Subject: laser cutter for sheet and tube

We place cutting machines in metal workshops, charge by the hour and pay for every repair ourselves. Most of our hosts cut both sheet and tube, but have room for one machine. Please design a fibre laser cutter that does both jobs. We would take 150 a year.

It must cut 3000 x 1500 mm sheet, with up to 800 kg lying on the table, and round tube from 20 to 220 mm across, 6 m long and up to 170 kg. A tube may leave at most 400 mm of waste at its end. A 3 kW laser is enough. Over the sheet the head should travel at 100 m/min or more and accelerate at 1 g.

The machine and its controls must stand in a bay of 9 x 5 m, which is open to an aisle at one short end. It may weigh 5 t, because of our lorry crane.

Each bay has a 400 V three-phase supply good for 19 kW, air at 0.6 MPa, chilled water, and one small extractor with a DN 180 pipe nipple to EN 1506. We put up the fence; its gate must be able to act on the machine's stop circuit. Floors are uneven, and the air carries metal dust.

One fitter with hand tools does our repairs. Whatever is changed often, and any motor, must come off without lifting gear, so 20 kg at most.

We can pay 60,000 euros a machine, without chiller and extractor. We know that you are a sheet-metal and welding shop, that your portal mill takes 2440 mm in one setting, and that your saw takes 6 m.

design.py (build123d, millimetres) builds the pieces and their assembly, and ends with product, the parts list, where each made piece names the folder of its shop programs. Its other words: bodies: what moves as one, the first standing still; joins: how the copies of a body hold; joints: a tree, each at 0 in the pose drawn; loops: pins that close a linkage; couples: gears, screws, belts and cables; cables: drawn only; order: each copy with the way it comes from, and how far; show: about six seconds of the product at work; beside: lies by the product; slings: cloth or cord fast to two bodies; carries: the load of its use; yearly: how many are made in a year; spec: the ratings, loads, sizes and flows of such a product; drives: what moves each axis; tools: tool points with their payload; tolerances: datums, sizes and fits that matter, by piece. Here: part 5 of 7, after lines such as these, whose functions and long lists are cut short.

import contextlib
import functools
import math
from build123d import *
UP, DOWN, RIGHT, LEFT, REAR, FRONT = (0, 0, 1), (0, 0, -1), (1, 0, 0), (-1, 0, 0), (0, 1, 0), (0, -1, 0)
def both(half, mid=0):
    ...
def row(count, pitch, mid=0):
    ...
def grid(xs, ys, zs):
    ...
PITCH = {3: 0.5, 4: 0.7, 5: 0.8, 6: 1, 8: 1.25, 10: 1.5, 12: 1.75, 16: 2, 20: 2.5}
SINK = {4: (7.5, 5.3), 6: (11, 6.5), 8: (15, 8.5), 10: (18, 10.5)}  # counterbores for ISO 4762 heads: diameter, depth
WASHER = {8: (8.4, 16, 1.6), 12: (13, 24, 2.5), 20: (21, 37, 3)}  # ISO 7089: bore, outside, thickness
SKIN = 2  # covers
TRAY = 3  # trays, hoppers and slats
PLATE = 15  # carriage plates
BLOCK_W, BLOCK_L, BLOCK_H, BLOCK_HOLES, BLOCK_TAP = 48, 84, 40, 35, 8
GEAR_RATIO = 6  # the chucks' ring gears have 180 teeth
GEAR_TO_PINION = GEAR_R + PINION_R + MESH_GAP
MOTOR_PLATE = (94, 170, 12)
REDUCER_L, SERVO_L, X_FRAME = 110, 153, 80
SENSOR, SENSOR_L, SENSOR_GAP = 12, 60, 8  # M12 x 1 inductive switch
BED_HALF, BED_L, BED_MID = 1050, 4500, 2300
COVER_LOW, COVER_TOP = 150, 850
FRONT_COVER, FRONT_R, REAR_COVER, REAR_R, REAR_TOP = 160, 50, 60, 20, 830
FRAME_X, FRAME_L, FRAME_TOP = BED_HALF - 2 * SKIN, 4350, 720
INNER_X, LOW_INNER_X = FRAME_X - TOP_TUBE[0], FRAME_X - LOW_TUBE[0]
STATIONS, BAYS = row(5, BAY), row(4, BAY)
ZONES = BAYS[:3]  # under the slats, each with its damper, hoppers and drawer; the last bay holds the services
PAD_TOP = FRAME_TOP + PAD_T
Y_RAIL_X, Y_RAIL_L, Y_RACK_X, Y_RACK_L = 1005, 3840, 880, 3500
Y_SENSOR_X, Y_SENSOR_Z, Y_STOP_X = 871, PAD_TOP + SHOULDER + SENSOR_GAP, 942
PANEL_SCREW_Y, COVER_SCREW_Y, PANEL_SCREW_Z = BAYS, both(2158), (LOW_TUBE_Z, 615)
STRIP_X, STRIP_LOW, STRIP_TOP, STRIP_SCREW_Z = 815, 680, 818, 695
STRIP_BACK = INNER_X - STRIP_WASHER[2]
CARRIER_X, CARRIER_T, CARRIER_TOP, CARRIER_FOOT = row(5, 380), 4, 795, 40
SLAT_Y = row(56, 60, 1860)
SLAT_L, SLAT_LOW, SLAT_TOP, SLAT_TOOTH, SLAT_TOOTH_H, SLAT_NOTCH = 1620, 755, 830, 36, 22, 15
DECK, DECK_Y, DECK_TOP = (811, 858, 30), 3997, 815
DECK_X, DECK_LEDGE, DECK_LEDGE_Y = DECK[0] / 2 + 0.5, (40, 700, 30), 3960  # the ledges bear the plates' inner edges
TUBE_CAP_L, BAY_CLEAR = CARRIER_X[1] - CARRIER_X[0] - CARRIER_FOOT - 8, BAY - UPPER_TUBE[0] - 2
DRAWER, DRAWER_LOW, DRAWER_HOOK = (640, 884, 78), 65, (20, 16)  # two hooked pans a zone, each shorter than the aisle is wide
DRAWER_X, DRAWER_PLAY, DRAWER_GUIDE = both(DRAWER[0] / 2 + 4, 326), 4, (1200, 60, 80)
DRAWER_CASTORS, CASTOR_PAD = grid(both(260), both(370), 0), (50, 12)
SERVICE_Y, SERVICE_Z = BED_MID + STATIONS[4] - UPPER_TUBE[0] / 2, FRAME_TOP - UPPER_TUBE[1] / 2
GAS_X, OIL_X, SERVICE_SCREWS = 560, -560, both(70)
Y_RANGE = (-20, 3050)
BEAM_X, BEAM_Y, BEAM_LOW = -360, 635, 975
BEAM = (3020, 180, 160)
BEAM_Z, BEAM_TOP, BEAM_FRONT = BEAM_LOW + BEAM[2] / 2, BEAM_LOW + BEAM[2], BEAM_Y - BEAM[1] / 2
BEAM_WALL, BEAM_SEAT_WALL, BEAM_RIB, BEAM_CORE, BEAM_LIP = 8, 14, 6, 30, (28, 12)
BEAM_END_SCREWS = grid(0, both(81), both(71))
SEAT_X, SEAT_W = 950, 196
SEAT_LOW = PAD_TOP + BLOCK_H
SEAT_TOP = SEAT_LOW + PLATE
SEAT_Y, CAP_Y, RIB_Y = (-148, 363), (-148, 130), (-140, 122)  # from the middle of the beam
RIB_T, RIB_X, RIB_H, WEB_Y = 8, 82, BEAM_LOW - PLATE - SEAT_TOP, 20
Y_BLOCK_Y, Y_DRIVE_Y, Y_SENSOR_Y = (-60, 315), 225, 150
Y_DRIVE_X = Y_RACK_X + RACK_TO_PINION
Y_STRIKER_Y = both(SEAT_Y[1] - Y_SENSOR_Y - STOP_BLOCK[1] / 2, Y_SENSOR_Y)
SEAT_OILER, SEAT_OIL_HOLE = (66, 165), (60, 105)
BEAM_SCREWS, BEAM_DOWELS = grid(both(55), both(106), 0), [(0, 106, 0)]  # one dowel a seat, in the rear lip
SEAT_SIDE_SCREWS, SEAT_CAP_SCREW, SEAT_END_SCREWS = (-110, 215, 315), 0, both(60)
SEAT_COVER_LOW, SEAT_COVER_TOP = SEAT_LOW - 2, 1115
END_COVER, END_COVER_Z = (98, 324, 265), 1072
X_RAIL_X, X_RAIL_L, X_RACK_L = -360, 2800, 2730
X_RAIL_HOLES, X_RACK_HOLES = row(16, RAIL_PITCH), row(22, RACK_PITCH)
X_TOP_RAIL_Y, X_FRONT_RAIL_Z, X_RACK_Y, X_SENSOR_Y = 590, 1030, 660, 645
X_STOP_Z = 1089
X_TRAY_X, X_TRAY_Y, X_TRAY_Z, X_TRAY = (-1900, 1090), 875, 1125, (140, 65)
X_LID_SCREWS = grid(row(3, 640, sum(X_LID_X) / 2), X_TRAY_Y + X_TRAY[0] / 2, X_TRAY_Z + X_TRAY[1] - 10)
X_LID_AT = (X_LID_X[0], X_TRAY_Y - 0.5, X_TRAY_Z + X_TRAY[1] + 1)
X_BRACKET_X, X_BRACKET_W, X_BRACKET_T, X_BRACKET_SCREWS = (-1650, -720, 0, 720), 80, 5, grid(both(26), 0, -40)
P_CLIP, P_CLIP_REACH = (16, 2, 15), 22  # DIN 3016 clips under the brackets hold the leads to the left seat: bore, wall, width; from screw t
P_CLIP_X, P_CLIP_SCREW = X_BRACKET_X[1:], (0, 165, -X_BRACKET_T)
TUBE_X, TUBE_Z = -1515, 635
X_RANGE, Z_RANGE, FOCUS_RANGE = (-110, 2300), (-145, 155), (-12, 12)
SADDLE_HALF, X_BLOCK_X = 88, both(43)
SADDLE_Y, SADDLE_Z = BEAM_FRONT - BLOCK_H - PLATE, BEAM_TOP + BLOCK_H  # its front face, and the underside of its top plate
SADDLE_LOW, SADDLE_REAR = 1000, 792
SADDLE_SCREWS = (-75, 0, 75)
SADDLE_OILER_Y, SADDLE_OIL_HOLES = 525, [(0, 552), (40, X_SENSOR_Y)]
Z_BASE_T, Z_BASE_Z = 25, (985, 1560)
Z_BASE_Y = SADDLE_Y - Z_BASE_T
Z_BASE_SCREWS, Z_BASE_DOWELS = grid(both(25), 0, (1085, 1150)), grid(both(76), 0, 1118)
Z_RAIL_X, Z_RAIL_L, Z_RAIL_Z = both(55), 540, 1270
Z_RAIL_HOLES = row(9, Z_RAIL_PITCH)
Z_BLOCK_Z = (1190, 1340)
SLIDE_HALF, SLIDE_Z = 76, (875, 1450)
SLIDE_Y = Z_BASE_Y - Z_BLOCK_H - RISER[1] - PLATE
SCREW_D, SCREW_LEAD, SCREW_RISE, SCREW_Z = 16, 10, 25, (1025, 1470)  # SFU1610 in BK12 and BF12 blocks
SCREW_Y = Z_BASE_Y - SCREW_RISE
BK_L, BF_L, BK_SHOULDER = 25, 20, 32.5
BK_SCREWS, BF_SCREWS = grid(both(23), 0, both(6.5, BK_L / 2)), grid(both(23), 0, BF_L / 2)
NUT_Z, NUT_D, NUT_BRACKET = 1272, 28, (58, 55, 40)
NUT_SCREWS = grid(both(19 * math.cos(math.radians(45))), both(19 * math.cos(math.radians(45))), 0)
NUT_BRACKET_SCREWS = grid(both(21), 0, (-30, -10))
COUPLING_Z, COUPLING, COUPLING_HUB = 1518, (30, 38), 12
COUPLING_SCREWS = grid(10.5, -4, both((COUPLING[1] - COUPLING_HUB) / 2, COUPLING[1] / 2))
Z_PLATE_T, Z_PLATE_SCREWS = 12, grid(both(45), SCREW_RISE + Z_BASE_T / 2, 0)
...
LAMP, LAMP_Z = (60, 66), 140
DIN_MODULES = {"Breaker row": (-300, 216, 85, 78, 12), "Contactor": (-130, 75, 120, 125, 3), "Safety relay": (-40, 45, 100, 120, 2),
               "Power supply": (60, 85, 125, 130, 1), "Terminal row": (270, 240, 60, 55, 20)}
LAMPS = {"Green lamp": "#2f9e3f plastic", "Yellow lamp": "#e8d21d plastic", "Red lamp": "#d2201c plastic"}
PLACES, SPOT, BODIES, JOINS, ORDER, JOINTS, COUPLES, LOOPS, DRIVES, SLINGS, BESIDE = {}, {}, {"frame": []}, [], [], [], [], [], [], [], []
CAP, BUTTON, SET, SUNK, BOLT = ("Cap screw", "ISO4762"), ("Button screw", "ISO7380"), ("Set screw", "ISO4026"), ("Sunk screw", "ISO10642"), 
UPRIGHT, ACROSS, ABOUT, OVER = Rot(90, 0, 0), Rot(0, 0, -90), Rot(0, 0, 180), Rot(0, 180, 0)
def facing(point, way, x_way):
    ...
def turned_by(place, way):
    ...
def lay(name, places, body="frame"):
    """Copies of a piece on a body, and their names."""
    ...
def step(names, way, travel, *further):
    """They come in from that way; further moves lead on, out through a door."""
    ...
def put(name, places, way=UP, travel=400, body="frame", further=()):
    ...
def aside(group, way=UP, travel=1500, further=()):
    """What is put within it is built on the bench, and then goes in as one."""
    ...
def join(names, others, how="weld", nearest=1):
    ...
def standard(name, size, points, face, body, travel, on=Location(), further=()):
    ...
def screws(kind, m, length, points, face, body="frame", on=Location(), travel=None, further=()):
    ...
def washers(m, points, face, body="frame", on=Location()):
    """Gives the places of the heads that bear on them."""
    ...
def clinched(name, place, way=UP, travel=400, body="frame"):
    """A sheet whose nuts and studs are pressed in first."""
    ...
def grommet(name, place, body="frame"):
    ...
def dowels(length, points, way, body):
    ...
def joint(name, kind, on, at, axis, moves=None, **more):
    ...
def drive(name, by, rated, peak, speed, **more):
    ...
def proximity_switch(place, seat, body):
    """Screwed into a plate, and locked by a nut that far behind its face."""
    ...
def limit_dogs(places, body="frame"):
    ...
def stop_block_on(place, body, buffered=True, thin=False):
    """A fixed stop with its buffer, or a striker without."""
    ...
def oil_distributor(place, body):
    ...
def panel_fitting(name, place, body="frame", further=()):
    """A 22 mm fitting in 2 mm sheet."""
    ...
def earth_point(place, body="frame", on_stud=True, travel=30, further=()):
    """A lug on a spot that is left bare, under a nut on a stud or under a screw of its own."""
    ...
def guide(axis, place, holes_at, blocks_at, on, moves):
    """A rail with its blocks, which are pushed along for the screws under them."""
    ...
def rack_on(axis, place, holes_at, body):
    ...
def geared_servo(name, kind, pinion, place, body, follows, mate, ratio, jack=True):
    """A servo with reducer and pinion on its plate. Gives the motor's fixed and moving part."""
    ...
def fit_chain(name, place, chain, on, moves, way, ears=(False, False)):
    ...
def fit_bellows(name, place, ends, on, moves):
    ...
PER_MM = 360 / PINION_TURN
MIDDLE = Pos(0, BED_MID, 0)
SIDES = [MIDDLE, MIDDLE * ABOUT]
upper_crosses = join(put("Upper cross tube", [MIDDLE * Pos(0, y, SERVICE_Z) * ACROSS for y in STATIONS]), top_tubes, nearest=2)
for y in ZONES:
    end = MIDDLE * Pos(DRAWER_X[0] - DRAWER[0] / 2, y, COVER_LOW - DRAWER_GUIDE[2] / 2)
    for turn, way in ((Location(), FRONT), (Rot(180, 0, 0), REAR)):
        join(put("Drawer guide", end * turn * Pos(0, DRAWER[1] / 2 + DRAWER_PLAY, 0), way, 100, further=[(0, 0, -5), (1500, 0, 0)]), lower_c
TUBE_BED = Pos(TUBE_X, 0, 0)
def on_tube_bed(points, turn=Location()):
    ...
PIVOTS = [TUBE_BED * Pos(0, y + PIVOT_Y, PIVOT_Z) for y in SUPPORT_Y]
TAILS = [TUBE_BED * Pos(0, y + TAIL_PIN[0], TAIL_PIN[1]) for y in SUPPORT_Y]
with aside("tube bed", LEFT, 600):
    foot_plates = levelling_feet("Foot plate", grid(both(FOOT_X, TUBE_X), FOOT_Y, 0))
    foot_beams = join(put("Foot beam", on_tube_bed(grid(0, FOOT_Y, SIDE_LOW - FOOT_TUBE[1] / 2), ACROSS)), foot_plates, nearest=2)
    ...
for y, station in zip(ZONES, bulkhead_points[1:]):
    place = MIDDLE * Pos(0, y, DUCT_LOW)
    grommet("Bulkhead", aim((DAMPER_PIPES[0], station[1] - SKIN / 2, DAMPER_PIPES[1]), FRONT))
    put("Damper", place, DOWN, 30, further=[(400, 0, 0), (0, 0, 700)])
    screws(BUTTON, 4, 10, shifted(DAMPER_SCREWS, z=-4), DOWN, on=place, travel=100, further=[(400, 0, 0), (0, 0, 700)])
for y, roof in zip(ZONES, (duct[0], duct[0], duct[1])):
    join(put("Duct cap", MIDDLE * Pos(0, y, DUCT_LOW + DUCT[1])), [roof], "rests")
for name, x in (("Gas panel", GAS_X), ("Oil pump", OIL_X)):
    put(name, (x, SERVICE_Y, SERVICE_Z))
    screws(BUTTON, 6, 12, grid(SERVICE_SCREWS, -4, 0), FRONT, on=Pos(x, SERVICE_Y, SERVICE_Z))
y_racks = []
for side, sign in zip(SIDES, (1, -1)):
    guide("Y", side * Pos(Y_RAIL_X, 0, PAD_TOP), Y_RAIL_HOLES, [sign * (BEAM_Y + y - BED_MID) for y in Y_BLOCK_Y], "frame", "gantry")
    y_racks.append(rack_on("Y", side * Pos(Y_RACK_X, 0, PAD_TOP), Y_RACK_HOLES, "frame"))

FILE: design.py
# ---- tube supports
for name, y, pivot, tail in zip(("front", "rear"), SUPPORT_Y, PIVOTS, TAILS):
    arm, cylinder, rod, wheel, pin = f"{name} arm", f"{name} cylinder", f"{name} support", TUBE_BED * Pos(0, y, WHEEL_Z), TUBE_BED * Pos(0, y + ROD_PIN[0], ROD_PIN[1])
    ram = tail * Rot(RAM_ANGLE, 0, 0)
    drive(rod, step(lay("Air cylinder", ram, cylinder) + lay("Piston rod", ram, rod), UP, 400), 4700, 4700, 150)
    with aside(arm, UP, 600):
        shaft = put("Pivot shaft", pivot * aim((0, 0, 0), RIGHT), body=arm)
        join(put("Support crank", pivot * Rot(CRANK_ANGLE, 0, 0), RIGHT, body=arm), shaft)
        for x, way in zip(both(ARM_X + ARM_T / 2), (LEFT, RIGHT)):
            join(put("Support arm", pivot * Pos(x, 0, 0) * Rot(ARM_ANGLE, 0, 0), way, body=arm), shaft)
        with aside(f"{name} wheel"):
            put("Wheel axle", wheel * aim((0, 0, 0), RIGHT), body=arm)
            for half, x, way in zip(("left", "right"), both(WHEEL_GAP / 2), (LEFT, RIGHT)):
                put("Wheel half", wheel * aim((x, 0, 0), way), way, body=f"{name} {half} wheel")
                joint(f"{name} {half} wheel", "hinge", arm, wheel.position, RIGHT)
                for k in (2, 1):
                    washers(WHEEL_AXLE, [tuple(Vector(way) * (ARM_X - k * WASHER[WHEEL_AXLE][2]))], way, arm, wheel)
        for x, way in zip(both(ARM_X + ARM_T), (LEFT, RIGHT)):
            screws(CAP, 10, 25, [(x, 0, 0)], way, arm, wheel)
        for x, way, inward, x_way in zip(both(PILLOW_X), (LEFT, RIGHT), (RIGHT, LEFT), (REAR, FRONT)):
            bearing = pivot * facing((x, 0, 0), inward, x_way)
            step(lay("Pillow block", bearing) + lay("Pillow insert", bearing, arm), way, 80)
            screws(SET, 6, 6, [(0, AXLE / 2 + 6, INSERT_SET)], REAR, arm, bearing)
    slots = grid(both(PILLOW_X), PILLOW_BOLTS, PILLOW_FOOT - PILLOW_RISE)
    put("Heavy washer M12", [pivot * Pos(p) for p in slots], UP, 20)
    screws(CAP, 12, 35, shifted(slots, z=HEAVY_WASHER[2]), UP, on=pivot)
    for place, body in ((tail, cylinder), (pin, rod)):
        put("Shoulder screw", place * aim((PIN_L / 2, 0, 0), RIGHT), RIGHT, 70, body)
        standard(f"Locking nut M{PIN_M}", f"ISO10511 M{PIN_M}", washers(PIN_M, [(-PIN_L / 2, 0, 0)], LEFT, body, place), LEFT, body, 40, place)
    setting, lock, bar = f"{name} setting screw", f"{name} lock nut", TUBE_BED * Pos(0, y + SET_BAR_Y + SET_BAR[0] / 2, SET_Z)
    with aside(setting, REAR, 100, [(0, 0, 60)]):
        screws(BOLT, SET_M, SET_L, [(0, y + ROD_PIN[0] + CRANK_EYE + SET_L, SET_Z)], REAR, setting, TUBE_BED)
        nut = put(f"Nut M{SET_M}", bar * aim((0, 0, 0), REAR), FRONT, SET_L, lock)
    per_mm, held = 360 / PITCH[SET_M], [*nut, f"Setting bar-{SUPPORT_Y.index(y) + 1}"]
    joint(setting, "screw", "frame", bar.position, REAR, pitch=PITCH[SET_M], range=[mm * per_mm for mm in SET_RANGE], after={lock: 4 * per_mm, rod: RAM_RANGE[0]}, holds_by=held)
    joint(lock, "screw", setting, bar.position, REAR, pitch=PITCH[SET_M], range=(0, 4 * per_mm), holds_by=held)
    joint(cylinder, "hinge", "frame", tail.position, RIGHT)
    joint(rod, "slide", cylinder, tail.position, turned_by(ram, REAR), range=RAM_RANGE, after={setting: SET_RANGE[1] * per_mm})
    joint(arm, "hinge", "frame", pivot.position, RIGHT)
    LOOPS.append({"between": [rod, arm], "at": list(pin.position), "axis": list(RIGHT)})

# ---- troughs, guides and carriage of the tube bed
put("Front trough", on_tube_bed([(0, ANCHOR_Y[0], TROUGH_Z)]))
put("Long trough", on_tube_bed(grid(0, BEARER_Y, TROUGH_Z)))
screws(BUTTON, 5, 10, grid(TROUGH_SCREWS, ANCHOR_Y + BEARER_Y, TROUGH_Z + SKIN), UP, on=TUBE_BED)
for y in SHOE_Y:
    place = TUBE_BED * Pos(-SIDE_OUT, y, SHOE_BRACKET_Z)
    put("Shoe bracket", place, LEFT)
    screws(BUTTON, 6, 16, shifted(SHOE_BRACKET_SCREWS, -SHOE_BRACKET_T), LEFT, on=place)
    put("Chain shoe", place * Pos(SHOE_X, 0, SHOE_BRACKET_PATH[-1][1]))
    screws(BUTTON, 5, 40, shifted(SHOE_SCREWS, z=SHOE[2]), UP, on=place)
FEED_BED, CARRIAGE_AT = TUBE_BED * Pos(0, FEED_MID, FEED_PAD_TOP), TUBE_BED * Pos(0, CARRIAGE_Y, CARRIAGE_LOW)
for x in both(FEED_RAIL_X):
    guide("Feed", FEED_BED * Pos(x, 0, 0), FEED_RAIL_HOLES, [CARRIAGE_Y + y - FEED_MID for y in FEED_BLOCK_Y], "frame", "feed carriage")
feed_rack = rack_on("Feed", FEED_BED * Pos(FEED_RACK_X, 0, 0) * ABOUT, FEED_RACK_HOLES, "frame")
limit_dogs([FEED_BED * place for place in FEED_DOG_PLACES])
for place in outward(FEED_STOP_X, FEED_STOPS, FEED_PAD_TOP):
    stop_block_on(TUBE_BED * place, "frame")
DROPPED = {"front support": RAM_RANGE[0], "rear support": RAM_RANGE[0]}
joint("feed", "slide", "frame", CARRIAGE_AT.position, REAR, "feed carriage", range=FEED_RANGE, after=DROPPED)
with aside("carriage plate", UP, 400):
    carriage_plate = put("Carriage plate", CARRIAGE_AT, body="feed carriage")
    for y in FEED_STRIKER_Y:
        stop_block_on(CARRIAGE_AT * Pos(FEED_STOP_X, y, 0) * OVER, "feed carriage", buffered=False)
    FEED_OILER = oil_distributor(CARRIAGE_AT * Pos(0, FEED_OILER_Y, PLATE), "feed carriage")
screws(CAP, 6, 22, [p for x in both(FEED_RAIL_X) for y in FEED_BLOCK_Y for p in block_screws(x, y, PLATE)], UP, "feed carriage", CARRIAGE_AT)
FEED_SWITCH = proximity_switch(CARRIAGE_AT * Pos(FEED_SENSOR_X, FEED_SENSOR_Y, SENSOR_GAP - BLOCK_H), BLOCK_H + PLATE - SENSOR_GAP, "feed carriage")
FEED_DRIVE = CARRIAGE_AT * FEED_DRIVE_ON_CARRIAGE
drive("feed", geared_servo("feed", "Feed", "Feed pinion", FEED_DRIVE, "feed carriage", "feed", feed_rack, -PER_MM), 2490, 6950, 1000)

# ---- chucks
INDEX_SWITCHES = {}
put("Chuck shim", shifted(FRONT_CHUCK_DOWELS, TUBE_X, STAND_Y, SIDE_TOP + STAND[2]), UP, 50)
FRONT_CHUCK, REAR_CHUCK = facing((TUBE_X, FRONT_CHUCK_Y, TUBE_Z), REAR, DOWN), facing((TUBE_X, REAR_CHUCK_Y, TUBE_Z), REAR, LEFT)
for end, place, on, jaw_z, jaw_range in (("Front", FRONT_CHUCK, "frame", FRONT_JAW_Z, FRONT_JAW_RANGE), ("Rear", REAR_CHUCK, "feed carriage", (REAR_NOSE_Z,) * 2, REAR_JAW_RANGE)):
    chuck, jaws = f"{end.lower()} chuck", []
    with aside(chuck, UP, 900):
        unit = lay(f"{end} chuck housing", place, on) + lay(f"{end} chuck", place, chuck)
        joint(chuck, "hinge", on, place.position, REAR)
        for k in range(4):
            jaw, seat = f"{end.lower()} jaw {k + 1}", place * Pos(0, 0, jaw_z[k % 2]) * Rot(0, 0, 90 * k)
            jaws += lay(f"{end} jaw", seat, jaw)
            joint(jaw, "slide", chuck, seat.position, turned_by(seat, RIGHT), range=jaw_range)
            drive(jaw, [unit[1], jaws[k]], 2000, 2000, 50)
        step(unit + jaws, UP, 100)
        INDEX_SWITCHES[end] = proximity_switch(place * Pos(*INDEX_AT, -30), 30, on)
        drive(chuck, geared_servo(chuck, "Main", f"{end} chuck pinion", place * Pos(GEAR_TO_PINION, 0, 0), on, chuck, unit[1], -GEAR_RATIO, jack=False), 225, 630, 600)
screws(CAP, 12, 40, shifted(FRONT_CHUCK_SCREWS, TUBE_X, STAND_Y, TUBE_Z - FRONT_FOOT + CHUCK_FOOT_T), UP)
screws(CAP, 10, 40, shifted(REAR_CHUCK_SCREWS, TUBE_X, REAR_CHUCK_Y, CARRIAGE_TOP + CHUCK_FOOT_T), UP, "feed carriage")
# The front chuck's dowel holes are reamed through its foot once it runs true with the rear chuck on a test bar
join(dowels(40, shifted(FRONT_CHUCK_DOWELS, TUBE_X, STAND_Y, TUBE_Z - FRONT_FOOT + CHUCK_FOOT_T), DOWN, "frame"), stand, "press")
in_hole, in_slot = dowels(40, shifted(REAR_CHUCK_DOWELS, TUBE_X, REAR_CHUCK_Y, CARRIAGE_TOP + CHUCK_FOOT_T), DOWN, "feed carriage")
join([in_hole], carriage_plate, "press")
join([in_slot], ["Rear chuck housing-1"], "press")
REAR_HOOD = CARRIAGE_AT * Pos(0, 0, PLATE)
with aside("rear hood", UP, 700):
    shell = put("Rear hood", REAR_HOOD, body="feed carriage")
    for fit, name, y, way in zip((put, clinched), ("Rear hood front", "Rear hood back"), both((CARRIAGE[1] - SKIN) / 2), (FRONT, REAR)):
        join(fit(name, REAR_HOOD * Pos(0, y, 0), way, body="feed carriage"), shell)
    grommet("Hood", REAR_HOOD * facing((-REAR_HOOD_X - SKIN, *REAR_WINDOW_AT), LEFT, REAR), "feed carriage")
    panel_fitting("Stop button", REAR_HOOD * Pos(*STOP_AT, REAR_HOOD_H), "feed carriage")
    panel_fitting("Jaw button", REAR_HOOD * Pos(*JAW_BUTTON_AT, REAR_HOOD_H), "feed carriage")
for x, face in zip(both(REAR_HOOD_X + SKIN), (LEFT, RIGHT)):
    screws(BUTTON, 5, 10, grid(x, REAR_HOOD_SCREWS, -PLATE / 2), face, "feed carriage", REAR_HOOD)
place = REAR_HOOD * Pos(0, CARRIAGE[1] / 2, REAR_DOOR_Z - CARRIAGE_TOP)
put("Rear hood door", place, REAR, body="feed carriage")
screws(BUTTON, 4, 8, shifted(REAR_DOOR_SCREWS, y=SKIN), REAR, "feed carriage", place)

# ---- gantry
joint("y", "slide", "frame", (Y_RAIL_X, BEAM_Y, PAD_TOP), REAR, "gantry", range=Y_RANGE, after={"z": Z_RANGE[1], "x": -TUBE_X})
Y_DRIVES, Y_SWITCHES, Y_OILERS = {}, {}, {}
for name, sign, foot_name, turn, mate in (("right", 1, "Seat foot", Location(), y_racks[0]), ("left", -1, "Left seat foot", ABOUT, y_racks[1])):
    seat = Pos(sign * SEAT_X, BEAM_Y, 0)
    with aside(f"{name} seat"):
        foot = put(foot_name, seat * Pos(0, 0, SEAT_LOW + PLATE / 2), body="gantry")
        web = join(put("Seat web", seat * Pos(0, WEB_Y, SEAT_TOP), body="gantry"), foot)
        inner, outer = (seat * Pos(sign * x, 0, SEAT_TOP) for x in both(RIB_X + RIB_T / 2))
        ribs = join(put("Seat rib", inner, body="gantry") + put("Outer seat rib", outer, body="gantry"), foot)
        join(put("Seat cap", seat * Pos(0, 0, BEAM_LOW - PLATE / 2), body="gantry"), join(ribs, web) + web, nearest=3)
        for y in Y_STRIKER_Y:
            stop_block_on(Pos(sign * Y_STOP_X, BEAM_Y + y, SEAT_LOW) * OVER, "gantry", buffered=False)
        Y_OILERS[name] = oil_distributor(seat * Pos(sign * SEAT_OILER[0], SEAT_OILER[1], SEAT_TOP) * Rot(0, 0, 90), "gantry")
    screws(CAP, 6, 22, [p for y in Y_BLOCK_Y for p in block_screws(sign * Y_RAIL_X, BEAM_Y + y, SEAT_TOP)], UP, "gantry", travel=230)
    Y_SWITCHES[name] = proximity_switch(Pos(sign * Y_SENSOR_X, BEAM_Y + Y_SENSOR_Y, Y_SENSOR_Z), SEAT_TOP - Y_SENSOR_Z, "gantry")
    Y_DRIVES[name] = Pos(sign * Y_DRIVE_X, BEAM_Y + Y_DRIVE_Y, SEAT_TOP) * turn
    drive("y", geared_servo(f"{name} y", "Main", "Y pinion", Y_DRIVES[name], "gantry", "y", mate, sign * PER_MM), 1245, 3480, 2000)
seat_fronts, seat_backs = [], []
for x in both(SEAT_X):
    seat = Pos(x, BEAM_Y, 0)
    for dx, face in zip(both(SEAT_W / 2 + SKIN), (LEFT, RIGHT)):
        put("Seat side", seat * Pos(dx - face[0] * SKIN / 2, 0, SEAT_COVER_LOW), REAR, 600, "gantry")
        grommet("Seat", seat * facing((dx, *SEAT_WINDOW_AT), face, REAR), "gantry")
        under_bracket = x + dx == BED_HALF
        screws(BUTTON, 5, 10, grid(dx, SEAT_SIDE_SCREWS[:1 if under_bracket else 3], SEAT_LOW + PLATE / 2) + [(dx, SEAT_CAP_SCREW, BEAM_LOW - PLATE / 2)], face, "gantry", seat)
    seat_fronts += put("Seat front", seat * Pos(0, SEAT_Y[0], SEAT_COVER_LOW), FRONT, 100, "gantry")
    screws(BUTTON, 5, 10, grid(SEAT_END_SCREWS, SEAT_Y[0] - SKIN, (SEAT_LOW + PLATE / 2, BEAM_LOW - PLATE / 2)), FRONT, "gantry", seat)
    seat_backs += put("Seat back", seat * Pos(0, SEAT_Y[1], SEAT_COVER_LOW), REAR, 300, "gantry")
    screws(BUTTON, 5, 10, grid(SEAT_END_SCREWS, SEAT_Y[1] + SKIN, SEAT_LOW + PLATE / 2), REAR, "gantry", seat)
for side in SIDES:
    put("Heavy washer M6", [side * aim(p, LEFT) for p in grid(INNER_X, BAYS, STRIP_SCREW_Z)], UP, 600)
    put("Guard strip", side * Pos(STRIP_BACK, 0, STRIP_LOW), UP, 600)
    screws(BUTTON, 6, 12, grid(STRIP_BACK - SKIN, BAYS, STRIP_SCREW_Z), LEFT, on=side, travel=200, further=[(0, 0, 900)])
beam = put("Beam", (BEAM_X, BEAM_Y, BEAM_Z), body="gantry")
# The bolts take a spanner from the side, under the front rail; the dowel holes are reamed once the gantry has been squared
screws(BOLT, 10, 25, on_seats(BEAM_SCREWS, BEAM_LOW + BEAM_LIP[1]), UP, "gantry")
join(dowels(24, on_seats(BEAM_DOWELS, BEAM_LOW + BEAM_LIP[1]), DOWN, "gantry"), beam, "press")
x_blocks = [TUBE_X + x - X_RAIL_X for x in X_BLOCK_X]
guide("X", Pos(X_RAIL_X, X_TOP_RAIL_Y, BEAM_TOP) * ACROSS, X_RAIL_HOLES, x_blocks, "gantry", "carriage")
guide("X", facing((X_RAIL_X, BEAM_FRONT, X_FRONT_RAIL_Z), FRONT, DOWN), X_RAIL_HOLES, x_blocks, "gantry", "carriage")
x_rack = rack_on("X", Pos(X_RAIL_X, X_RACK_Y, BEAM_TOP) * Rot(0, 0, 90), X_RACK_HOLES, "gantry")
limit_dogs(X_DOG_PLACES, "gantry")
for place in X_STOP_PLACES:
    stop_block_on(place, "gantry", thin=True)

# ---- X carriage
joint("x", "slide", "gantry", (TUBE_X, X_TOP_RAIL_Y, BEAM_TOP), RIGHT, "carriage", range=X_RANGE, after={"z": Z_RANGE[1]})
SADDLE = Pos(TUBE_X, SADDLE_Y, SADDLE_Z)
with aside("saddle front", FRONT, 400):
    saddle_front = put("Saddle front", (TUBE_X, SADDLE_Y, SADDLE_LOW), FRONT, body="carriage")
    stop_block_on(facing((TUBE_X, SADDLE_Y + PLATE, X_STOP_Z), REAR, UP), "carriage", buffered=False)
screws(CAP, 6, 16, shifted(FRONT_BLOCK_SCREWS, TUBE_X, SADDLE_Y + SINK[6][1]), FRONT, "carriage")
put("Saddle top", SADDLE, body="carriage")
screws(CAP, 6, 22, [p for x in X_BLOCK_X for p in block_screws(x, X_TOP_RAIL_Y - SADDLE_Y, PLATE)], UP, "carriage", SADDLE)
screws(CAP, 6, 30, grid(SADDLE_SCREWS, PLATE / 2, PLATE), UP, "carriage", SADDLE)
X_SWITCH = proximity_switch(Pos(TUBE_X, X_SENSOR_Y, BEAM_TOP + SENSOR_GAP), BLOCK_H + PLATE - SENSOR_GAP, "carriage")
X_OILER = oil_distributor(Pos(TUBE_X, SADDLE_OILER_Y, SADDLE_Z + PLATE), "carriage")
X_DRIVE = SADDLE * X_DRIVE_ON_SADDLE
drive("x", geared_servo("x", "X", "X pinion", X_DRIVE, "carriage", "x", x_rack, -PER_MM), 475, 1650, 2000)

# ---- Z axis and head
Z_BASE, SCREW, SLIDE, HEAD = Pos(TUBE_X, Z_BASE_Y, 0), Pos(TUBE_X, SCREW_Y, 0), Pos(TUBE_X, SLIDE_Y, 0), Pos(TUBE_X, HEAD_Y, NOZZLE_Z)
Z_MOTOR = SCREW * Pos(0, 0, Z_BASE_Z[1] + Z_PLATE_T)
joint("z", "slide", "carriage", (TUBE_X, Z_BASE_Y, RISER_Z), UP, "slide", range=Z_RANGE, after={"x": 250})  # beside the tube
joint("ball screw", "hinge", "carriage", (TUBE_X, SCREW_Y, SCREW_Z[1]), UP)
joint("focus", "slide", "slide", (TUBE_X, HEAD_Y, NOZZLE_Z + FOCUS_Z), UP, range=FOCUS_RANGE)
put("Z base", Z_BASE * Pos(0, 0, Z_BASE_Z[0]), FRONT, body="carriage")
screws(CAP, 8, 30, shifted(Z_BASE_SCREWS, y=SINK[8][1]), FRONT, "carriage", Z_BASE)
# The dowel holes are reamed through base and saddle once the base stands square to the table
join(dowels(36, shifted(Z_BASE_DOWELS, TUBE_X, Z_BASE_Y + 2), REAR, "carriage"), saddle_front, "press")
for x in Z_RAIL_X:
    guide("Z", Z_BASE * facing((x, 0, Z_RAIL_Z), FRONT, RIGHT), Z_RAIL_HOLES, [z - Z_RAIL_Z for z in Z_BLOCK_Z], "carriage", "slide")
Z_SWITCH = proximity_switch(Z_BASE * aim((Z_SENSOR[0], -Z_SENSOR_OUT, Z_SENSOR[1]), REAR), Z_BASE_T + Z_SENSOR_OUT, "carriage")
Z_LOW = Z_BASE * Pos(Z_LOW_SWITCH_AT)
put("Flat switch", Z_LOW, FRONT, 50, "carriage")
screws(CAP, 4, 25, shifted(Z_LOW_SWITCH_SCREWS, y=-Z_LOW_SWITCH[1]), FRONT, "carriage", Z_LOW)
put("Z buffer", [Z_BASE * aim(p, FRONT) for p in Z_BUFFERS], FRONT, 50, "carriage")
with aside("screw set", FRONT, 200):
    ball_screw, ball_nut = step(lay("Ball screw", SCREW * Pos(0, 0, SCREW_Z[0]), "ball screw") + lay("Ball nut", SCREW * Pos(0, 0, NUT_Z), "slide"), UP, 100)
    put("Nut bracket", SCREW * Pos(0, 0, NUT_Z), DOWN, 300, "slide")
    screws(CAP, 5, 20, shifted(NUT_SCREWS, z=NUT_Z + 10), UP, "slide", SCREW)
    top = SCREW * Pos(0, 0, SCREW_Z[1])
    step(lay("Fixed bearing", top, "carriage") + lay("Fixed bearing rings", top, "ball screw"), UP, 100)
    put("Bearing nut", top * Pos(0, 0, BK_L + 0.5), UP, 50, "ball screw")
    put("Floating bearing", SCREW * Pos(0, 0, SCREW_Z[0] - BF_L), DOWN, 50, "carriage")
    coupling = join(put("Coupling", SCREW * Pos(0, 0, COUPLING_Z), UP, 50, "ball screw"), [ball_screw], "clamp")
    screws(CAP, 4, 12, shifted(COUPLING_SCREWS[:1], z=COUPLING_Z), FRONT, "ball screw", SCREW)
screws(CAP, 6, 45, shifted(BK_SCREWS, 0, SCREW_RISE - BK_SHOULDER, SCREW_Z[1]) + shifted(BF_SCREWS, 0, SCREW_RISE - BK_SHOULDER, SCREW_Z[0] - BF_L), FRONT, "carriage", SCREW)
put("Z motor plate", SCREW * Pos(0, 0, Z_BASE_Z[1]), body="carriage")
screws(CAP, 6, 25, Z_PLATE_SCREWS, UP, "carriage", Z_MOTOR)
z_servo = step(lay("Z servo", Z_MOTOR, "carriage") + lay("Z rotor", Z_MOTOR, "ball screw"), UP, 100)
drive("z", z_servo, 715, 2500, 500, brake=True)
screws(CAP, 5, 16, shifted(Z_SERVO_SCREWS, z=8), UP, "carriage", Z_MOTOR)
screws(CAP, 4, 12, shifted(COUPLING_SCREWS[1:], z=COUPLING_Z), FRONT, "ball screw", SCREW)
join(coupling, z_servo[1:], "clamp")
COUPLES.append({"follows": "ball screw", "drive": "z", "ratio": -360 / SCREW_LEAD, "between": [ball_screw, ball_nut], "unit": True})
put("Slide riser", [SLIDE * Pos(x, PLATE, RISER_Z) for x in Z_RAIL_X], FRONT, body="slide")
put("Z slide", SLIDE * Pos(0, 0, SLIDE_Z[0]), FRONT, body="slide")
screws(CAP, 4, 50, [p for x in Z_RAIL_X for p in shifted(RISER_SCREWS, x)], FRONT, "slide", SLIDE)
screws(CAP, 6, 25, shifted(NUT_BRACKET_SCREWS, z=NUT_Z), FRONT, "slide", SLIDE)
SLIDE_LUG = earth_point(SLIDE * facing(SLIDE_EARTH, FRONT, UP), "slide", on_stud=False)
with aside("mast", FRONT, 300):
    mast = put("Cable mast", Pos(TUBE_X, MAST_Y, sum(MAST_Z) / 2) * UPRIGHT, body="slide")
    join(put("Mast cap", (TUBE_X, MAST_Y, MAST_Z[1]), body="slide"), mast)
screws(CAP, 6, 16, shifted(MAST_SCREWS, 0, -MAST[2], MAST_Z[0]), FRONT, "slide", SLIDE, 110)
head = [copy for name in ("Cutting head", "Head drawer", "Ceramic ring", "Nozzle", "Fibre plug") for copy in lay(name, HEAD, "slide")]
lens = lay("Focus lens", HEAD * Pos(0, 0, FOCUS_Z), "focus")
step(head + lens + lay("Optic", [HEAD * Pos(0, 0, z) for z in OPTIC_Z], "slide"), FRONT, 300)
screws(CAP, 6, 22, shifted(HEAD_SCREWS, y=HEAD_OFFSET - 14 + SINK[6][1]), FRONT, "slide", HEAD)
drive("focus", [head[0], *lens], 30, 60, 100)

# ---- covers of the gantry
with aside("x tray", REAR, 600):
    brackets = put("X tray bracket", grid(X_BRACKET_X, BEAM_Y + BEAM[1] / 2, X_TRAY_Z), body="gantry")
    x_tray = clinched("X chain tray", (X_TRAY_X[0], X_TRAY_Y, X_TRAY_Z), body="gantry")
    join(brackets, x_tray)
screws(BUTTON, 5, 12, [p for x in X_BRACKET_X for p in shifted(X_BRACKET_SCREWS, x, BEAM_Y + BEAM[1] / 2 + X_BRACKET_T, X_TRAY_Z)], REAR, "gantry")
P_CLIP_AT = Pos(0, BEAM_Y + BEAM[1] / 2, X_TRAY_Z) * Pos(P_CLIP_SCREW)
put("Cable clip", [P_CLIP_AT * Pos(x, 0, 0) for x in P_CLIP_X], DOWN, 50, "gantry")
screws(BUTTON, 5, 6, grid(P_CLIP_X, 0, -P_CLIP[1]), DOWN, "gantry", P_CLIP_AT)
put("X tray lid", X_LID_AT, body="gantry")

screws(BUTTON, 4, 8, shifted(X_LID_SCREWS, y=SKIN), REAR, "gantry")
HOOD = Pos(TUBE_X, HOOD_FRONT, HOOD_TOP)
with aside("hood", UP, 1000):
    hood_back = clinched("Hood back", HOOD, body="carriage")
    hood_skin = join(put("Hood front", HOOD, body="carriage"), hood_back) + hood_back
    hood_left = join(clinched("Hood left side", HOOD * Pos(-SADDLE_HALF - SKIN / 2, 0, 0), LEFT, body="carriage"), hood_skin, nearest=2)
    tabs = put("Hood tab", shifted(HOOD_TABS, TUBE_X + SADDLE_HALF), RIGHT, body="carriage")
    join(tabs[:-1], hood_skin[:1])
    join(tabs[-1:], hood_back)
hood_sides = hood_left + put("Hood right side", HOOD * Pos(SADDLE_HALF + SKIN / 2, 0, 0), RIGHT, 100, "carriage")
screws(BUTTON, 5, 10, shifted(HOOD_TABS, TUBE_X + SADDLE_HALF + SKIN), RIGHT, "carriage")
for x, face in zip(both(SADDLE_HALF + SKIN, TUBE_X), (LEFT, RIGHT)):
    screws(BUTTON, 5, 10, grid(x, Z_BASE_Y + Z_BASE_T / 2, HOOD_BASE_SCREWS) + [(x, HOOD_SADDLE_SCREW, SADDLE_Z + PLATE / 2)], face, "carriage")

# ---- covers of the table, slats, bellows and chains
lids = []
for end, place, way, top in (("Front", Location(), FRONT, COVER_TOP), ("Rear", Pos(0, BED_L, 0) * ABOUT, REAR, REAR_TOP)):
    with aside(f"{end.lower()} cover", way, 400):
        skin = put(f"{end} cover", place * Pos(0, 0, COVER_LOW))
        lids += join(put(f"{end} lid", place * Pos(0, 0, top)), skin)
with aside("y tray", RIGHT, 400):
    y_tray = clinched("Y chain tray", (Y_TRAY_X[0], Y_TRAY_Y[0], Y_TRAY_Z[0]))
    join(clinched("Socket plate", (Y_TRAY_X[0], Y_TRAY_Y[1], Y_TRAY_Z[0]), REAR), y_tray)
    grommet("Hose", aim((HOSE_HOLE[0], Y_TRAY_Y[1] + TRAY, HOSE_HOLE[1]), REAR))
    put("Loom socket", [aim(p, REAR) for p in shifted(SOCKETS, y=Y_TRAY_Y[1] + TRAY)], REAR, 50)
    put("Socket ring", [aim(p, FRONT) for p in shifted(SOCKETS, y=Y_TRAY_Y[1])], FRONT, 50)
    SOCKET_LUG = earth_point(facing((EARTH_AT[0], Y_TRAY_Y[1] + TRAY, EARTH_AT[1]), REAR, DOWN))
for side, tray_t in zip(SIDES, (SKIN, 0)):
    screws(BUTTON, 6, 12, grid(BED_HALF, COVER_SCREW_Y, PANEL_SCREW_Z) + grid(BED_HALF - SKIN, PANEL_SCREW_Y, PANEL_SCREW_Z[0])
           + grid(BED_HALF - SKIN + tray_t, PANEL_SCREW_Y, PANEL_SCREW_Z[1]), RIGHT, on=side)
with aside("middle carrier", UP, 150):
    middle = put("Slat carrier", (0, BED_MID, FRAME_TOP))
    ledges = [copy for turn, way in ((Location(), RIGHT), (ABOUT, LEFT)) for copy in put("Deck ledge", Pos(0, DECK_LEDGE_Y, DECK_TOP - SKIN) * turn * Pos(CARRIER_T / 2, 0, 0), way)]
    join(ledges, middle)
outer = put("Slat carrier", grid([x for x in CARRIER_X if x], BED_MID, FRAME_TOP), UP, 150)
carriers = middle + outer
screws(CAP, 8, 12, grid([x + CARRIER_FOOT * 0.6 for x in CARRIER_X], STATIONS, FRAME_TOP + CARRIER_T), UP, on=MIDDLE)
cap_x = [x + CARRIER_FOOT + 3 + TUBE_CAP_L / 2 for x in CARRIER_X[:-1]]
join(put("Cross tube cap", [MIDDLE * Pos(p) * ACROSS for p in grid(cap_x, STATIONS[:-1], FRAME_TOP)], UP, 150), upper_crosses, "rests")
join(put("Slat", grid(0, SLAT_Y, SLAT_LOW), UP, 100), carriers, "rests", 5)
for x, ledge, pair in zip(both(DECK_X), ledges[::-1], (outer[:2], outer[2:])):
    join(put("Deck plate", Pos(x, DECK_Y, DECK_TOP) * OVER), [ledge, *pair], "rests", 3)
for x, front, back in zip(both(Y_BELLOWS_X), seat_fronts, seat_backs):
    fit_bellows("Front Y bellows", Pos(x, Y_BELLOWS_ENDS[0], Y_BELLOWS_TOP), (lids[:1], [front]), "frame", "gantry")
    fit_bellows("Rear Y bellows", Pos(x, Y_BELLOWS_ENDS[2], Y_BELLOWS_TOP), (lids[1:], [back]), "frame", "gantry")
for name, start, side, x, way in zip(("Left", "Right"), X_BELLOWS_ENDS[::2], hood_sides, END_COVER_X, (LEFT, RIGHT)):
    x_bellows = fit_bellows(f"{name} X bellows", Pos(start, X_BELLOWS_Y, X_BELLOWS_TOP) * ACROSS, [[side]], "gantry", "carriage")
    inward = -Vector(way)
    place = facing((x, BEAM_Y, END_COVER_Z), inward, Vector(UP).cross(inward))
    with aside(f"{name.lower()} end cover", way, 200):
        cup = put("Beam end cover", place, body="gantry")
        join(put("Beam end wall", facing((x + inward.X * (END_COVER[0] - SKIN / 2), BEAM_Y, END_COVER_Z), RIGHT, REAR), inward, body="gantry"), cup)
    screws(BUTTON, 6, 12, shifted(BEAM_END_SCREWS, x, BEAM_Y, BEAM_Z), way, "gantry")
    join(x_bellows, cup, "glue")
put("Y chain bracket", (BED_HALF, Y_BRACKET_Y[0], SEAT_COVER_LOW), RIGHT, body="gantry")
screws(BUTTON, 5, 16, grid(BED_HALF + Y_BRACKET_T, [BEAM_Y + y for y in SEAT_SIDE_SCREWS[1:]], SEAT_LOW + PLATE / 2), RIGHT, "gantry")
fit_chain("Y chain", Y_CHAIN_PLACE, Y_CHAIN, "frame", "gantry", FRONT)
fit_chain("X chain", X_CHAIN_PLACE, X_CHAIN, "gantry", "carriage", LEFT, (False, True))
fit_chain("Z chain", Z_CHAIN_PLACE, Z_CHAIN, "carriage", "slide", UP, (True, True))
fit_chain("Feed chain", FEED_CHAIN_PLACE, FEED_CHAIN, "frame", "feed carriage", REAR)
# The pans run loose on their castors between the guides, and out to the right; the offcut tray and the cable covers stand loose on the floor
for k, (x, y, z) in enumerate(grid(DRAWER_X, ZONES, DRAWER_LOW)):
    place = MIDDLE * Pos(x, y, z)
    with aside(f"pan {k + 1}", RIGHT, 2000):
        drawer = put("Scrap drawer", place)
        BESIDE += drawer + join(put("Castor pad", [place * Pos(p) for p in shifted(DRAWER_CASTORS, z=SKIN)]), drawer)
        BESIDE += put("Drawer castor", [place * Pos(p) for p in DRAWER_CASTORS], DOWN, 50)
BESIDE += put("Offcut tray", (TUBE_X, OFFCUT_Y, 0), FRONT, 700)
BESIDE += put("Long cable cover", (CABINET_AT[0], LONG_COVER[1], 0))
BESIDE += put("Cross cable cover", Pos(CROSS_COVER[2], sum(CROSS_COVER[:2]) / 2, 0) * ACROSS)

# ---- control cabinet
BOX = Pos(*CABINET_AT, 0)
FLOOR, FACE, PANEL_FACE = BOX * Pos(0, 0, CABINET_FLOOR), BOX * Pos(0, -CABINET_Y, 0), BOX * Pos(PANEL_X + TRAY, 0, PANEL_Z)
PCB_PLACE = PANEL_FACE * facing((STANDOFF[1] - TRAY, *PCB_AT), RIGHT, REAR)
OUT_OF_DOOR, UNDER_LINTEL, OUT_AT_REAR = [(0, -100, 0), (800, 0, 0)], [(0, 0, -60), (700, 0, 0)], [(0, 0, 250), (0, 1200, 0)]
with aside("cabinet", RIGHT, 500):
    floor = clinched("Cabinet floor", BOX * Pos(0, 0, CABINET_LOW))
    join(put("Castor pad", [FLOOR * Pos(p) for p in CABINET_CASTORS]), floor)
    left_side = join(put("Cabinet left side", FLOOR * Pos(-CABINET_X - SKIN / 2, 0, 0)), floor)
    for z in both(PANEL_SCREWS[1][2], PANEL_Z):
        join(clinched("Panel rail", BOX * Pos(-CABINET_X, 0, z), RIGHT), left_side)
    walls = join(clinched("Cabinet front", FLOOR * Pos(0, -CABINET_Y, 0), FRONT) + clinched("Cabinet back", FLOOR * Pos(0, CABINET_Y, 0) * ABOUT, REAR), floor)
    join(put("Screen bar", FACE * Pos(0, SKIN, SCREEN_Z + SCREEN_BAR_Z), REAR), walls[:1])
    right_side = join(put("Cabinet right side", FLOOR * Pos(CABINET_X + SKIN / 2, 0, 0), RIGHT), floor)
    join(left_side + right_side, walls, nearest=2)
    strips = join(put("Seam strip", [BOX * Pos(x, 0, CABINET_SEAM) for x in both(CABINET_X - SKIN / 2)]), left_side + right_side)
    roof = join(put("Cabinet roof", BOX * Pos(0, 0, CABINET_SEAM)), walls, nearest=2)
    join(join(put("Roof cheek", [BOX * Pos(x, 0, CABINET_SEAM) for x in both(CABINET_X + SKIN / 2)]), roof), strips)
    DOOR = BOX * Pos(CABINET_X + SKIN + GASKET, 0, SIDE_DOOR_Z)
    hinges, lock = [DOOR * Pos(*HINGE_AT, z) for z in HINGE_Z], DOOR * facing((DOOR_SKIN, *SIDE_LOCK), RIGHT, REAR)
    join(put("Hinge pin", hinges, RIGHT, 50), right_side)
    put("Cabinet castor", [BOX * Pos(p) for p in shifted(CABINET_CASTORS, z=CABINET_LOW)], DOWN, 50)
    put("Laser source", FLOOR * Pos(0, SOURCE_Y, 0), UP, 120, further=OUT_OF_DOOR[1:])
    screws(BUTTON, 6, 12, shifted(SOURCE_SCREWS, 0, SOURCE_Y, 4), UP, on=FLOOR)
    CABINET_LUG = earth_point(FLOOR * Pos(*CABINET_EARTH, 0), travel=250, further=OUT_OF_DOOR)
    with aside("switchgear", RIGHT, 200, UNDER_LINTEL):
        panel = clinched("Mounting panel", PANEL_FACE * Pos(-TRAY, 0, 0))
        join(standard("Standoff", f"STANDOFF M3x{STANDOFF[1]}", shifted(PCB_SCREWS, z=-STANDOFF[1]), UP, "frame", 30, PCB_PLACE), panel, "press")
        put("Signal board", PCB_PLACE, RIGHT)
        screws(BUTTON, 3, 6, shifted(PCB_SCREWS, z=PCB[2]), UP, on=PCB_PLACE)
        put("Servo driver", [PANEL_FACE * Pos(0, y, DRIVER_Z) for y in DRIVER_Y], RIGHT)
        put("Industrial PC", PANEL_FACE * Pos(0, *PC_AT), RIGHT)
        put("Motion controller", PANEL_FACE * Pos(0, *CONTROLLER_AT), RIGHT)
        put("Wire duct", [PANEL_FACE * Pos(0, 0, z) for z in DUCT_ROWS], RIGHT)
        din_rail = put("DIN rail", PANEL_FACE * Pos(0, 0, DIN_Z), RIGHT)
        screws(BUTTON, 4, 10, shifted(PANEL_UNIT_SCREWS, 4) + shifted(DIN_SCREWS, 1, 0, DIN_Z), RIGHT, on=PANEL_FACE)
        for name, (y, *size) in DIN_MODULES.items():
            join(put(name, PANEL_FACE * Pos(0, y, DIN_Z), RIGHT), din_rail, "snap")
    screws(BUTTON, 4, 8, PANEL_SCREWS, RIGHT, on=PANEL_FACE, travel=200, further=UNDER_LINTEL)
    panel_fitting("Main switch", BOX * facing((-CABINET_X - SKIN, *MAIN_SWITCH_AT), LEFT, UP), further=OUT_OF_DOOR)
    put("Cabinet cooler", FLOOR * Pos(*COOLER_AT, 0), UP, 250, further=OUT_OF_DOOR)
    screws(BUTTON, 6, 12, shifted(COOLER_SCREWS, *COOLER_AT, 4), UP, on=FLOOR, travel=600, further=OUT_OF_DOOR)
    top = BOX * Pos(*STACK_AT, CABINET[2])
    step(lay("Stack light", top) + [copy for k, name in enumerate(LAMPS) for copy in lay(name, top * Pos(0, 0, LAMP_Z + k * LAMP[1]))], UP, 60)
    put("Lock ring", top * aim((0, 0, -SKIN), DOWN), DOWN, 250, further=OUT_OF_DOOR[1:])
    panel_fitting("Stop button", FACE * aim((CABINET_STOP[0], 0, CABINET_STOP[1]), FRONT), further=UNDER_LINTEL)
    place = BOX * Pos(0, CABINET_Y, LOOM_Z)
    put("Cable entry", place, REAR)
    screws(BUTTON, 4, 16, shifted(ENTRY_SCREWS, y=10), REAR, on=place)
    for x, z in (SCREEN_LEAD, KEYBOARD_LEAD):
        panel_fitting("Cable gland", FACE * facing((x, 0, z), FRONT, RIGHT), further=OUT_OF_DOOR[1:])
    place = FACE * Pos(CONSOLE_AT[0], 0, CONSOLE_AT[1])
    step(lay("Height controller", place) + lay("Controller display", place), FRONT, 100)
    screws(BUTTON, 4, 10, shifted(CONSOLE_SCREWS, y=-5), FRONT, on=place)
    place = FACE * Pos(SHELF_X, 0, SHELF_Z)
    put("Keyboard shelf", place, FRONT)
    screws(BUTTON, 4, 8, shifted(KEY_SHELF_SCREWS, 0, -TRAY, KEY_SHELF[2]), FRONT, on=place)
    put("Keyboard", place * Pos(0, 0, TRAY), FRONT)
    screws(BUTTON, 4, 10, KEYBOARD_SCREWS, DOWN, on=place)
    place = FACE * Pos(SCREEN_X, 0, SCREEN_Z)
    with aside("screen", FRONT, 400):
        put("Screen arm", place)
        put("Screen", place * screen_place(), FRONT)
        screws(BUTTON, 4, 10, shifted(VESA, z=-SCREEN_ARM_T), DOWN, on=place * screen_place())
    screws(BUTTON, 5, 16, shifted(SCREEN_ARM_SCREWS, y=SKIN + SCREEN_BAR[1]), REAR, on=place, travel=100, further=OUT_OF_DOOR[1:])
    join(put("Front gasket", FACE * facing((0, 0, BAY_DOOR_Z), FRONT, RIGHT), FRONT, 30), walls[:1], "glue")
    door_face = FACE * Pos(0, -GASKET - SKIN, BAY_DOOR_Z)
    with aside("lower front", FRONT, 300):
        front_door = clinched("Front door", door_face * Pos(0, SKIN, 0))
        panel_fitting("Bay lock", door_face * facing((BAY_LOCK[0], 0, BAY_LOCK[1] - BAY_DOOR_Z), FRONT, RIGHT))
        join(put("Bay gasket", door_face * facing((BAY_DOOR_X, 0, 0), FRONT, RIGHT), FRONT, 30), front_door, "glue")
    screws(BUTTON, 4, 10, FRONT_DOOR_SCREWS, FRONT, on=door_face)
    place = door_face * Pos(BAY_DOOR_X, -GASKET, 0)
    with aside("bay door", FRONT, 300):
        clinched("Bay door", place * facing((0, -BAY_DOOR[2], 0), REAR, LEFT))
        put("Bay window", place * Pos(0, SKIN - BAY_DOOR[2], 0), REAR)
        standard("Locking nut M4", "ISO10511 M4", shifted(WINDOW_SCREWS, y=SKIN + WINDOW_T - BAY_DOOR[2]), REAR, "frame", 20, place)
    screws(BUTTON, 4, 10, shifted(BAY_DOOR_SCREWS, y=-SKIN), FRONT, on=place)
    join(put("Door gasket", BOX * facing((CABINET_X + SKIN, 0, SIDE_DOOR_Z), RIGHT, REAR), RIGHT, 30), right_side, "glue")
    with aside("side door", UP, 30, [(200, 0, 0)]):
        door = put("Cabinet door", DOOR, body="door")
        join(put("Weld stud M6", DOOR * aim((0, *SIDE_DOOR_EARTH), LEFT), LEFT, 15, "door"), door)
        join(put("Door rib", [DOOR * Pos(0, 0, z) for z in DOOR_RIB_Z], LEFT, body="door"), door)
        join(put("Hinge socket", hinges, RIGHT, body="door"), door)
        latch = step(lay("Door lock", lock, "door") + lay("Door handle", lock, "door lock"), RIGHT, 60)
        put("Lock ring", lock * aim((0, 0, -DOOR_SKIN), DOWN), LEFT, 50, "door")
        DOOR_LUG = earth_point(DOOR * facing((0, *SIDE_DOOR_EARTH), LEFT, DOWN), "door")
    put("Door cam", lock, LEFT, 200, "door lock", OUT_AT_REAR)
    screws(BUTTON, 5, 8, [(0, 0, CAM_Z - CAM_T)], DOWN, "door lock", lock, 200, OUT_AT_REAR)
    for x in LEAF_X:
        join(put("Leaf gasket", BOX * facing((x, CABINET_Y, LEAF_Z), REAR, RIGHT), REAR, 30), walls[1:], "glue")
        place = BOX * Pos(x, CABINET_Y + GASKET, LEAF_Z)
        put("Cabinet leaf", place, REAR)
        screws(BUTTON, 4, 10, shifted(LEAF_SCREWS, y=SKIN), REAR, on=place)
joint("door", "hinge", "frame", hinges[0].position, UP, range=(0, 200), after={"door lock": 90}, lifts_off=True)
joint("door lock", "hinge", "door", lock.position, RIGHT, range=(0, 90), holds_by=latch)

stock = put("Tube stock", aim((TUBE_X, STOCK_Y[0], TUBE_Z), REAR), FRONT, 7200, "rear chuck")

# ---------------------------------------------------------------- cables and hoses
CABLES = []
POWER, ENCODER, SIGNAL, LOOM = (9, "#d9731a rubber"), (6, "#2f7d3a rubber"), (4, "black rubber"), (20, "black rubber")
FIBRE_BEND = 150  # its least radius at rest; it lies in the outer lane of each chain, where it has 173 or more
FIBRE, WATER, GAS, AIR, CONTROL, EARTH = (8, "#d9b81a rubber"), (8, "#2a62a8 rubber"), (8, "black rubber"), (6, "#3a8fd0 rubber"), (6, "#77797c rubber"), (6, "#9bbf2a rubber")
OIL, MAINS, FEEDER = (4, "clear"), (22, "black rubber"), (12, "black rubber")  # the mains have five cores of 10 mm2, the feeders four of 4 mm2


def via(body, *points, on=Location()):
    """Corners of a run on a body; a fourth number is the corner's radius."""
    return [(body, (on * Pos(p[:3])).position, *p[3:]) for p in points]


def cable(kind, *runs):
    (d, finish), corners, through = kind, [corner for run in runs for corner in run], []
    legs = [b[1] - a[1] for a, b in zip(corners, corners[1:])]
    turns = [0, *(math.tan(math.radians(a.get_angle(b)) / 2) for a, b in zip(legs, legs[1:])), 0]
    wanted = [max(turn * (corner[2] if len(corner) > 2 else FIBRE_BEND if kind == FIBRE else 3.3 * d), 3 * (turn > 0.001)) for turn, corner in zip(turns, corners)]
    room = [min(1, leg.length / max(a + b, 0.1)) for leg, a, b in zip(legs, wanted, wanted[1:])]
    for k, (body, point, *_) in enumerate(corners):
        sides = (max(k - 1, 0), min(k, len(legs) - 1))
        for side, sign in zip(sides, (-1, 1)):
            way = legs[side].normalized()
            at = point + way * (sign * wanted[k] * min(room[s] for s in sides))
            if not through or math.dist(through[-1][1], tuple(at)) > 2:
                through.append([body, [round(v, 1) for v in at], [round(v, 3) for v in way]])
    CABLES.append({"d": d, "finish": finish, "through": through})


def in_chain(place, chain, lane, on, moves):
    """From the fixed end of a drag chain round its loop to the moving end; the lane lies across it and outward."""
    (u, v), (r, fixed_run, moving_run) = lane, chain[2:]
    r += v
    return via(on, (fixed_run, -r, u), (-r, -r, u, r), (-r, r, u, r), on=place) + via(moves, (moving_run, r, u), on=place)


def servo_plug(drive_place, body, k, frame=130, lead=30):
    """Into the angled plug of a geared servo, from behind the motor or, with a negative lead, from its flange."""
    x, y, z = Vector(socket_places(frame)[k]) + (-9, 0, MOTOR_PLATE[2] + math.copysign(11, lead))
    return via(body, (x, y, z + lead), (x, y, z), on=drive_place)


def switch_plug(place, body, lead=25):
    return via(body, (0, 0, SENSOR_L + lead), (0, 0, SENSOR_L), on=place)


def from_face(depth, y, z):
    return (PANEL_X + TRAY + depth, y, z)


def from_module(name, y=0, z=0):
    middle, width, height, depth, poles = DIN_MODULES[name]
    return from_face(depth, middle + y, PANEL_Z + DIN_Z + z)


def from_driver(k, z=0):
    return from_face(DRIVER[0] + 14, DRIVER_Y[k] - 31, PANEL_Z - 68 + 14 * k + z)


def from_controller(k):
    return from_face(CONTROLLER[0], CONTROLLER_AT[0] - 120 + 22 * k, PANEL_Z + CONTROLLER_AT[1] - 50 + 9 * k)


def from_source(x, z=200):
    return (x, SOURCE_Y + SOURCE[1] / 2, z)


def out_of_cabinet(start, x, tier, floor_z):
    """From a terminal down behind the source, out through the rear panel and onto the floor."""
    y, z = 450 + 40 * tier, LOOM_Z + (-15, 10, 21)[tier]
    inside = [start, (x, start[1], start[2]), (x, y, start[2]), (x, y, z)] if start[2] > 300 else [start, (x, y - 70, start[2]), (x, y + 30, z)]
    return via("frame", *inside, (x, CABINET_Y + 110 + 20 * tier, z), (x, CABINET_Y + 260 + 20 * tier, floor_z), on=BOX)


def lane_x(n):
    return -82 + 9 * n


# ---- looms to the socket plate, and on from there through the Y, X and Z chains
TRAY_END, UNDER_TABLE = Y_TRAY_Y[1], CROSS_COVER[0] + 12  # all cross the floor behind the last drawer, under the covers
for k, (start, (x, _, z)) in enumerate(zip([*(from_driver(k) for k in range(4)), from_controller(0), from_controller(1)], SOCKETS)):
    lane, riser = -81 + 21 * k, TRAY_END + 182 + 21 * (3, 2, 1, 0, 5, 4)[k]
    cable(LOOM, out_of_cabinet(start, lane, 0, 10), via("frame", (CABINET_AT[0] + lane, riser, 10), (x, riser, 10), (x, riser, z), (x, TRAY_END + TRAY + 4, z)))


def to_gantry(lane, start):
    """Along the tray and through the Y chain."""
    run = in_chain(Y_CHAIN_PLACE, Y_CHAIN, lane, "frame", "gantry")
    x, y, z = run[0][1]
    return start + via("frame", (x, TRAY_END - 450, z)) + run


def from_socket(k, dx=0, dz=0):
    x, _, z = Vector(SOCKETS[k]) + (dx, 0, dz)
    return via("frame", (x, TRAY_END + TRAY - 2, z), (x, TRAY_END - 100, z))


def through_hose_hole(k):
    x, z, riser = HOSE_HOLE[0] + row(4, 10)[k % 4], HOSE_HOLE[1] - 11 * (k // 4), TRAY_END + FIBRE_BEND + 14 - 10 * k
    return via("frame", (x, riser, 4), (x, riser, z), (x, TRAY_END - 100, z))


def to_seats(lane, start, y):
    run = to_gantry(lane, start)
    x, _, z = run[-1][1]
    return run + via("gantry", (x, BEAM_Y + y, z), (x, BEAM_Y + y, SEAT_CABLE_Z))


def through_clips(side, kind, y, z=SEAT_CABLE_Z):
    """A lead to the left seat crosses under the X tray, from window to window."""
    if side == "right":
        return []
    dy, dz = {POWER: (-3.4, 0), ENCODER: (4.3, 0), SIGNAL: (2, 5.5), OIL: (2, -5.5)}[kind]
    window, clip = SEAT_X - SEAT_W / 2 - 22, P_CLIP_X[-1] + 30
    held = grid((clip, -clip), P_CLIP_REACH + dy, dz - P_CLIP[0] / 2 - P_CLIP[1])
    return via("gantry", (window, y, z), *seen_at(P_CLIP_AT, held), (-window, y, z))


for k, (side, sign) in enumerate((("right", 1), ("left", -1))):
    for plug, kind in enumerate((POWER, ENCODER)):
        y, end = 302 + 23 * k + 11 * plug, servo_plug(Y_DRIVES[side], "gantry", (plug + k + 1) % 2)
        cable(kind, to_seats((-42 + 11 * (2 * k + plug), -9), from_socket(k, 5 - 11 * plug), y), through_clips(side, kind, BEAM_Y + y),
              via("gantry", (end[0][1].X, BEAM_Y + y, SEAT_CABLE_Z)), end)
    y, x = (292, 346)[k], sign * (SEAT_X - 88)
    cable(SIGNAL, to_seats((2 + 7 * k, -9), from_socket(4, 5 - 10 * k, 5), y), through_clips(side, SIGNAL, BEAM_Y + y),
          via("gantry", (x, BEAM_Y + y, SEAT_CABLE_Z), (x, BEAM_Y + y, SEAT_TOP + 45)),
          switch_plug(Y_SWITCHES[side], "gantry", SEAT_TOP + 45 - Y_SENSOR_Z - SENSOR_L))


def in_x_chain(lane):
    return in_chain(X_CHAIN_PLACE, X_CHAIN, lane, "gantry", "carriage")


def to_hood(n, start):
    """Up from the Y chain, along the tray behind the beam and through the X chain."""
    run, chain = to_gantry((-44 + 8 * n, 8), start), in_x_chain((38 - 6.4 * n, 7 - 14 * (n % 2)))
    (x, y, z), entry = run[-1][1], chain[0][1]
    return run + via("gantry", (x, entry.Y - 20, z), (x - 20, entry.Y, entry.Z), (X_TRAY_X[1], entry.Y, entry.Z)) + chain


def in_hood(run, x, *points):
    _, y, z = run[-1][1]
    return run + via("carriage", (TUBE_X + x, y, z)) + via("carriage", *points, on=TUBE_BED)


HOOD_RUN = HOOD_BACK_TOP - 24
for plug, kind in enumerate((POWER, ENCODER)):
    cable(kind, in_hood(to_hood(plug, from_socket(2, 5 - 11 * plug)), 13 - 26 * plug), servo_plug(X_DRIVE, "carriage", plug, X_FRAME))
    x, y, z = Z_SOCKETS[plug]
    cable((kind[0] - 2 + plug, kind[1]), in_hood(to_hood(2 + plug, from_socket(3, 5 - 11 * plug)), 55 + 12 * plug, (55 + 12 * plug, HOOD_STEP - 25, HOOD_RUN - 20)),
          via("carriage", (x + 20, HOOD_STEP - 25 - SCREW_Y, 30), (x, y - 8, z - 50), (x, y - 8, z - 9), on=Z_MOTOR))
cable(SIGNAL, in_hood(to_hood(4, from_socket(4, 5, -5)), -62, (-62, X_SENSOR_Y, HOOD_RUN - 20), (-62, X_SENSOR_Y, 1280)), switch_plug(X_SWITCH, "carriage", 40))
cable(SIGNAL, in_hood(to_hood(5, from_socket(4, -5, -5)), -52, (-52, X_SENSOR_Y - 20, Z_SENSOR[1])), switch_plug(Z_SWITCH, "carriage", 40))
y, z = -Z_LOW_SWITCH[1] / 2, Z_BASE_Z[1] + 25 - Z_LOW_SWITCH_AT[2]  # the lower Z switch is in series with the upper one
cable(SIGNAL, via("carriage", (0, y, Z_LOW_SWITCH[2]), (0, y, z), (0, 45, z), (0, 45, z - 130), on=Z_LOW), via("carriage", (0, 0, SENSOR_L + 20), (0, 0, SENSOR_L), on=Z_SWITCH))


def in_z_chain(u, v=0):
    return in_chain(Z_CHAIN_PLACE, Z_CHAIN, (-u, v), "carriage", "slide")


def to_head(n, u, start, *points):
    """Through the Z chain, down the mast and onto the head."""
    chain = in_z_chain(u)
    return in_hood(to_hood(n, start), u, (u, chain[0][1].Y, HOOD_RUN)) + chain + via("slide", (TUBE_X + u, MAST_Y, MAST_Z[0] - 10)) + via("slide", *points, on=HEAD)


def to_tray(k, start, tier=1):
    x, up = lane_x(k), through_hose_hole(k)
    y, z = up[0][1].Y, 20 + 8 * tier
    return out_of_cabinet(start, x, tier, z) + via("frame", (CABINET_AT[0] + x, y, z), (up[0][1].X, y, z)) + up[1:]


def down_to(port, dx=0, lead=40):
    x, y, z = port
    return ([(x + dx, y, HEAD_TOP + 60), (x + dx, y, z + 2 * lead)] if dx else [(x, y, max(z + lead, HEAD_TOP + 60))]) + ([(x, y, z + lead / 2)] if dx else []) + [port]


PANEL_AT = Pos(GAS_X, SERVICE_Y, SERVICE_Z)
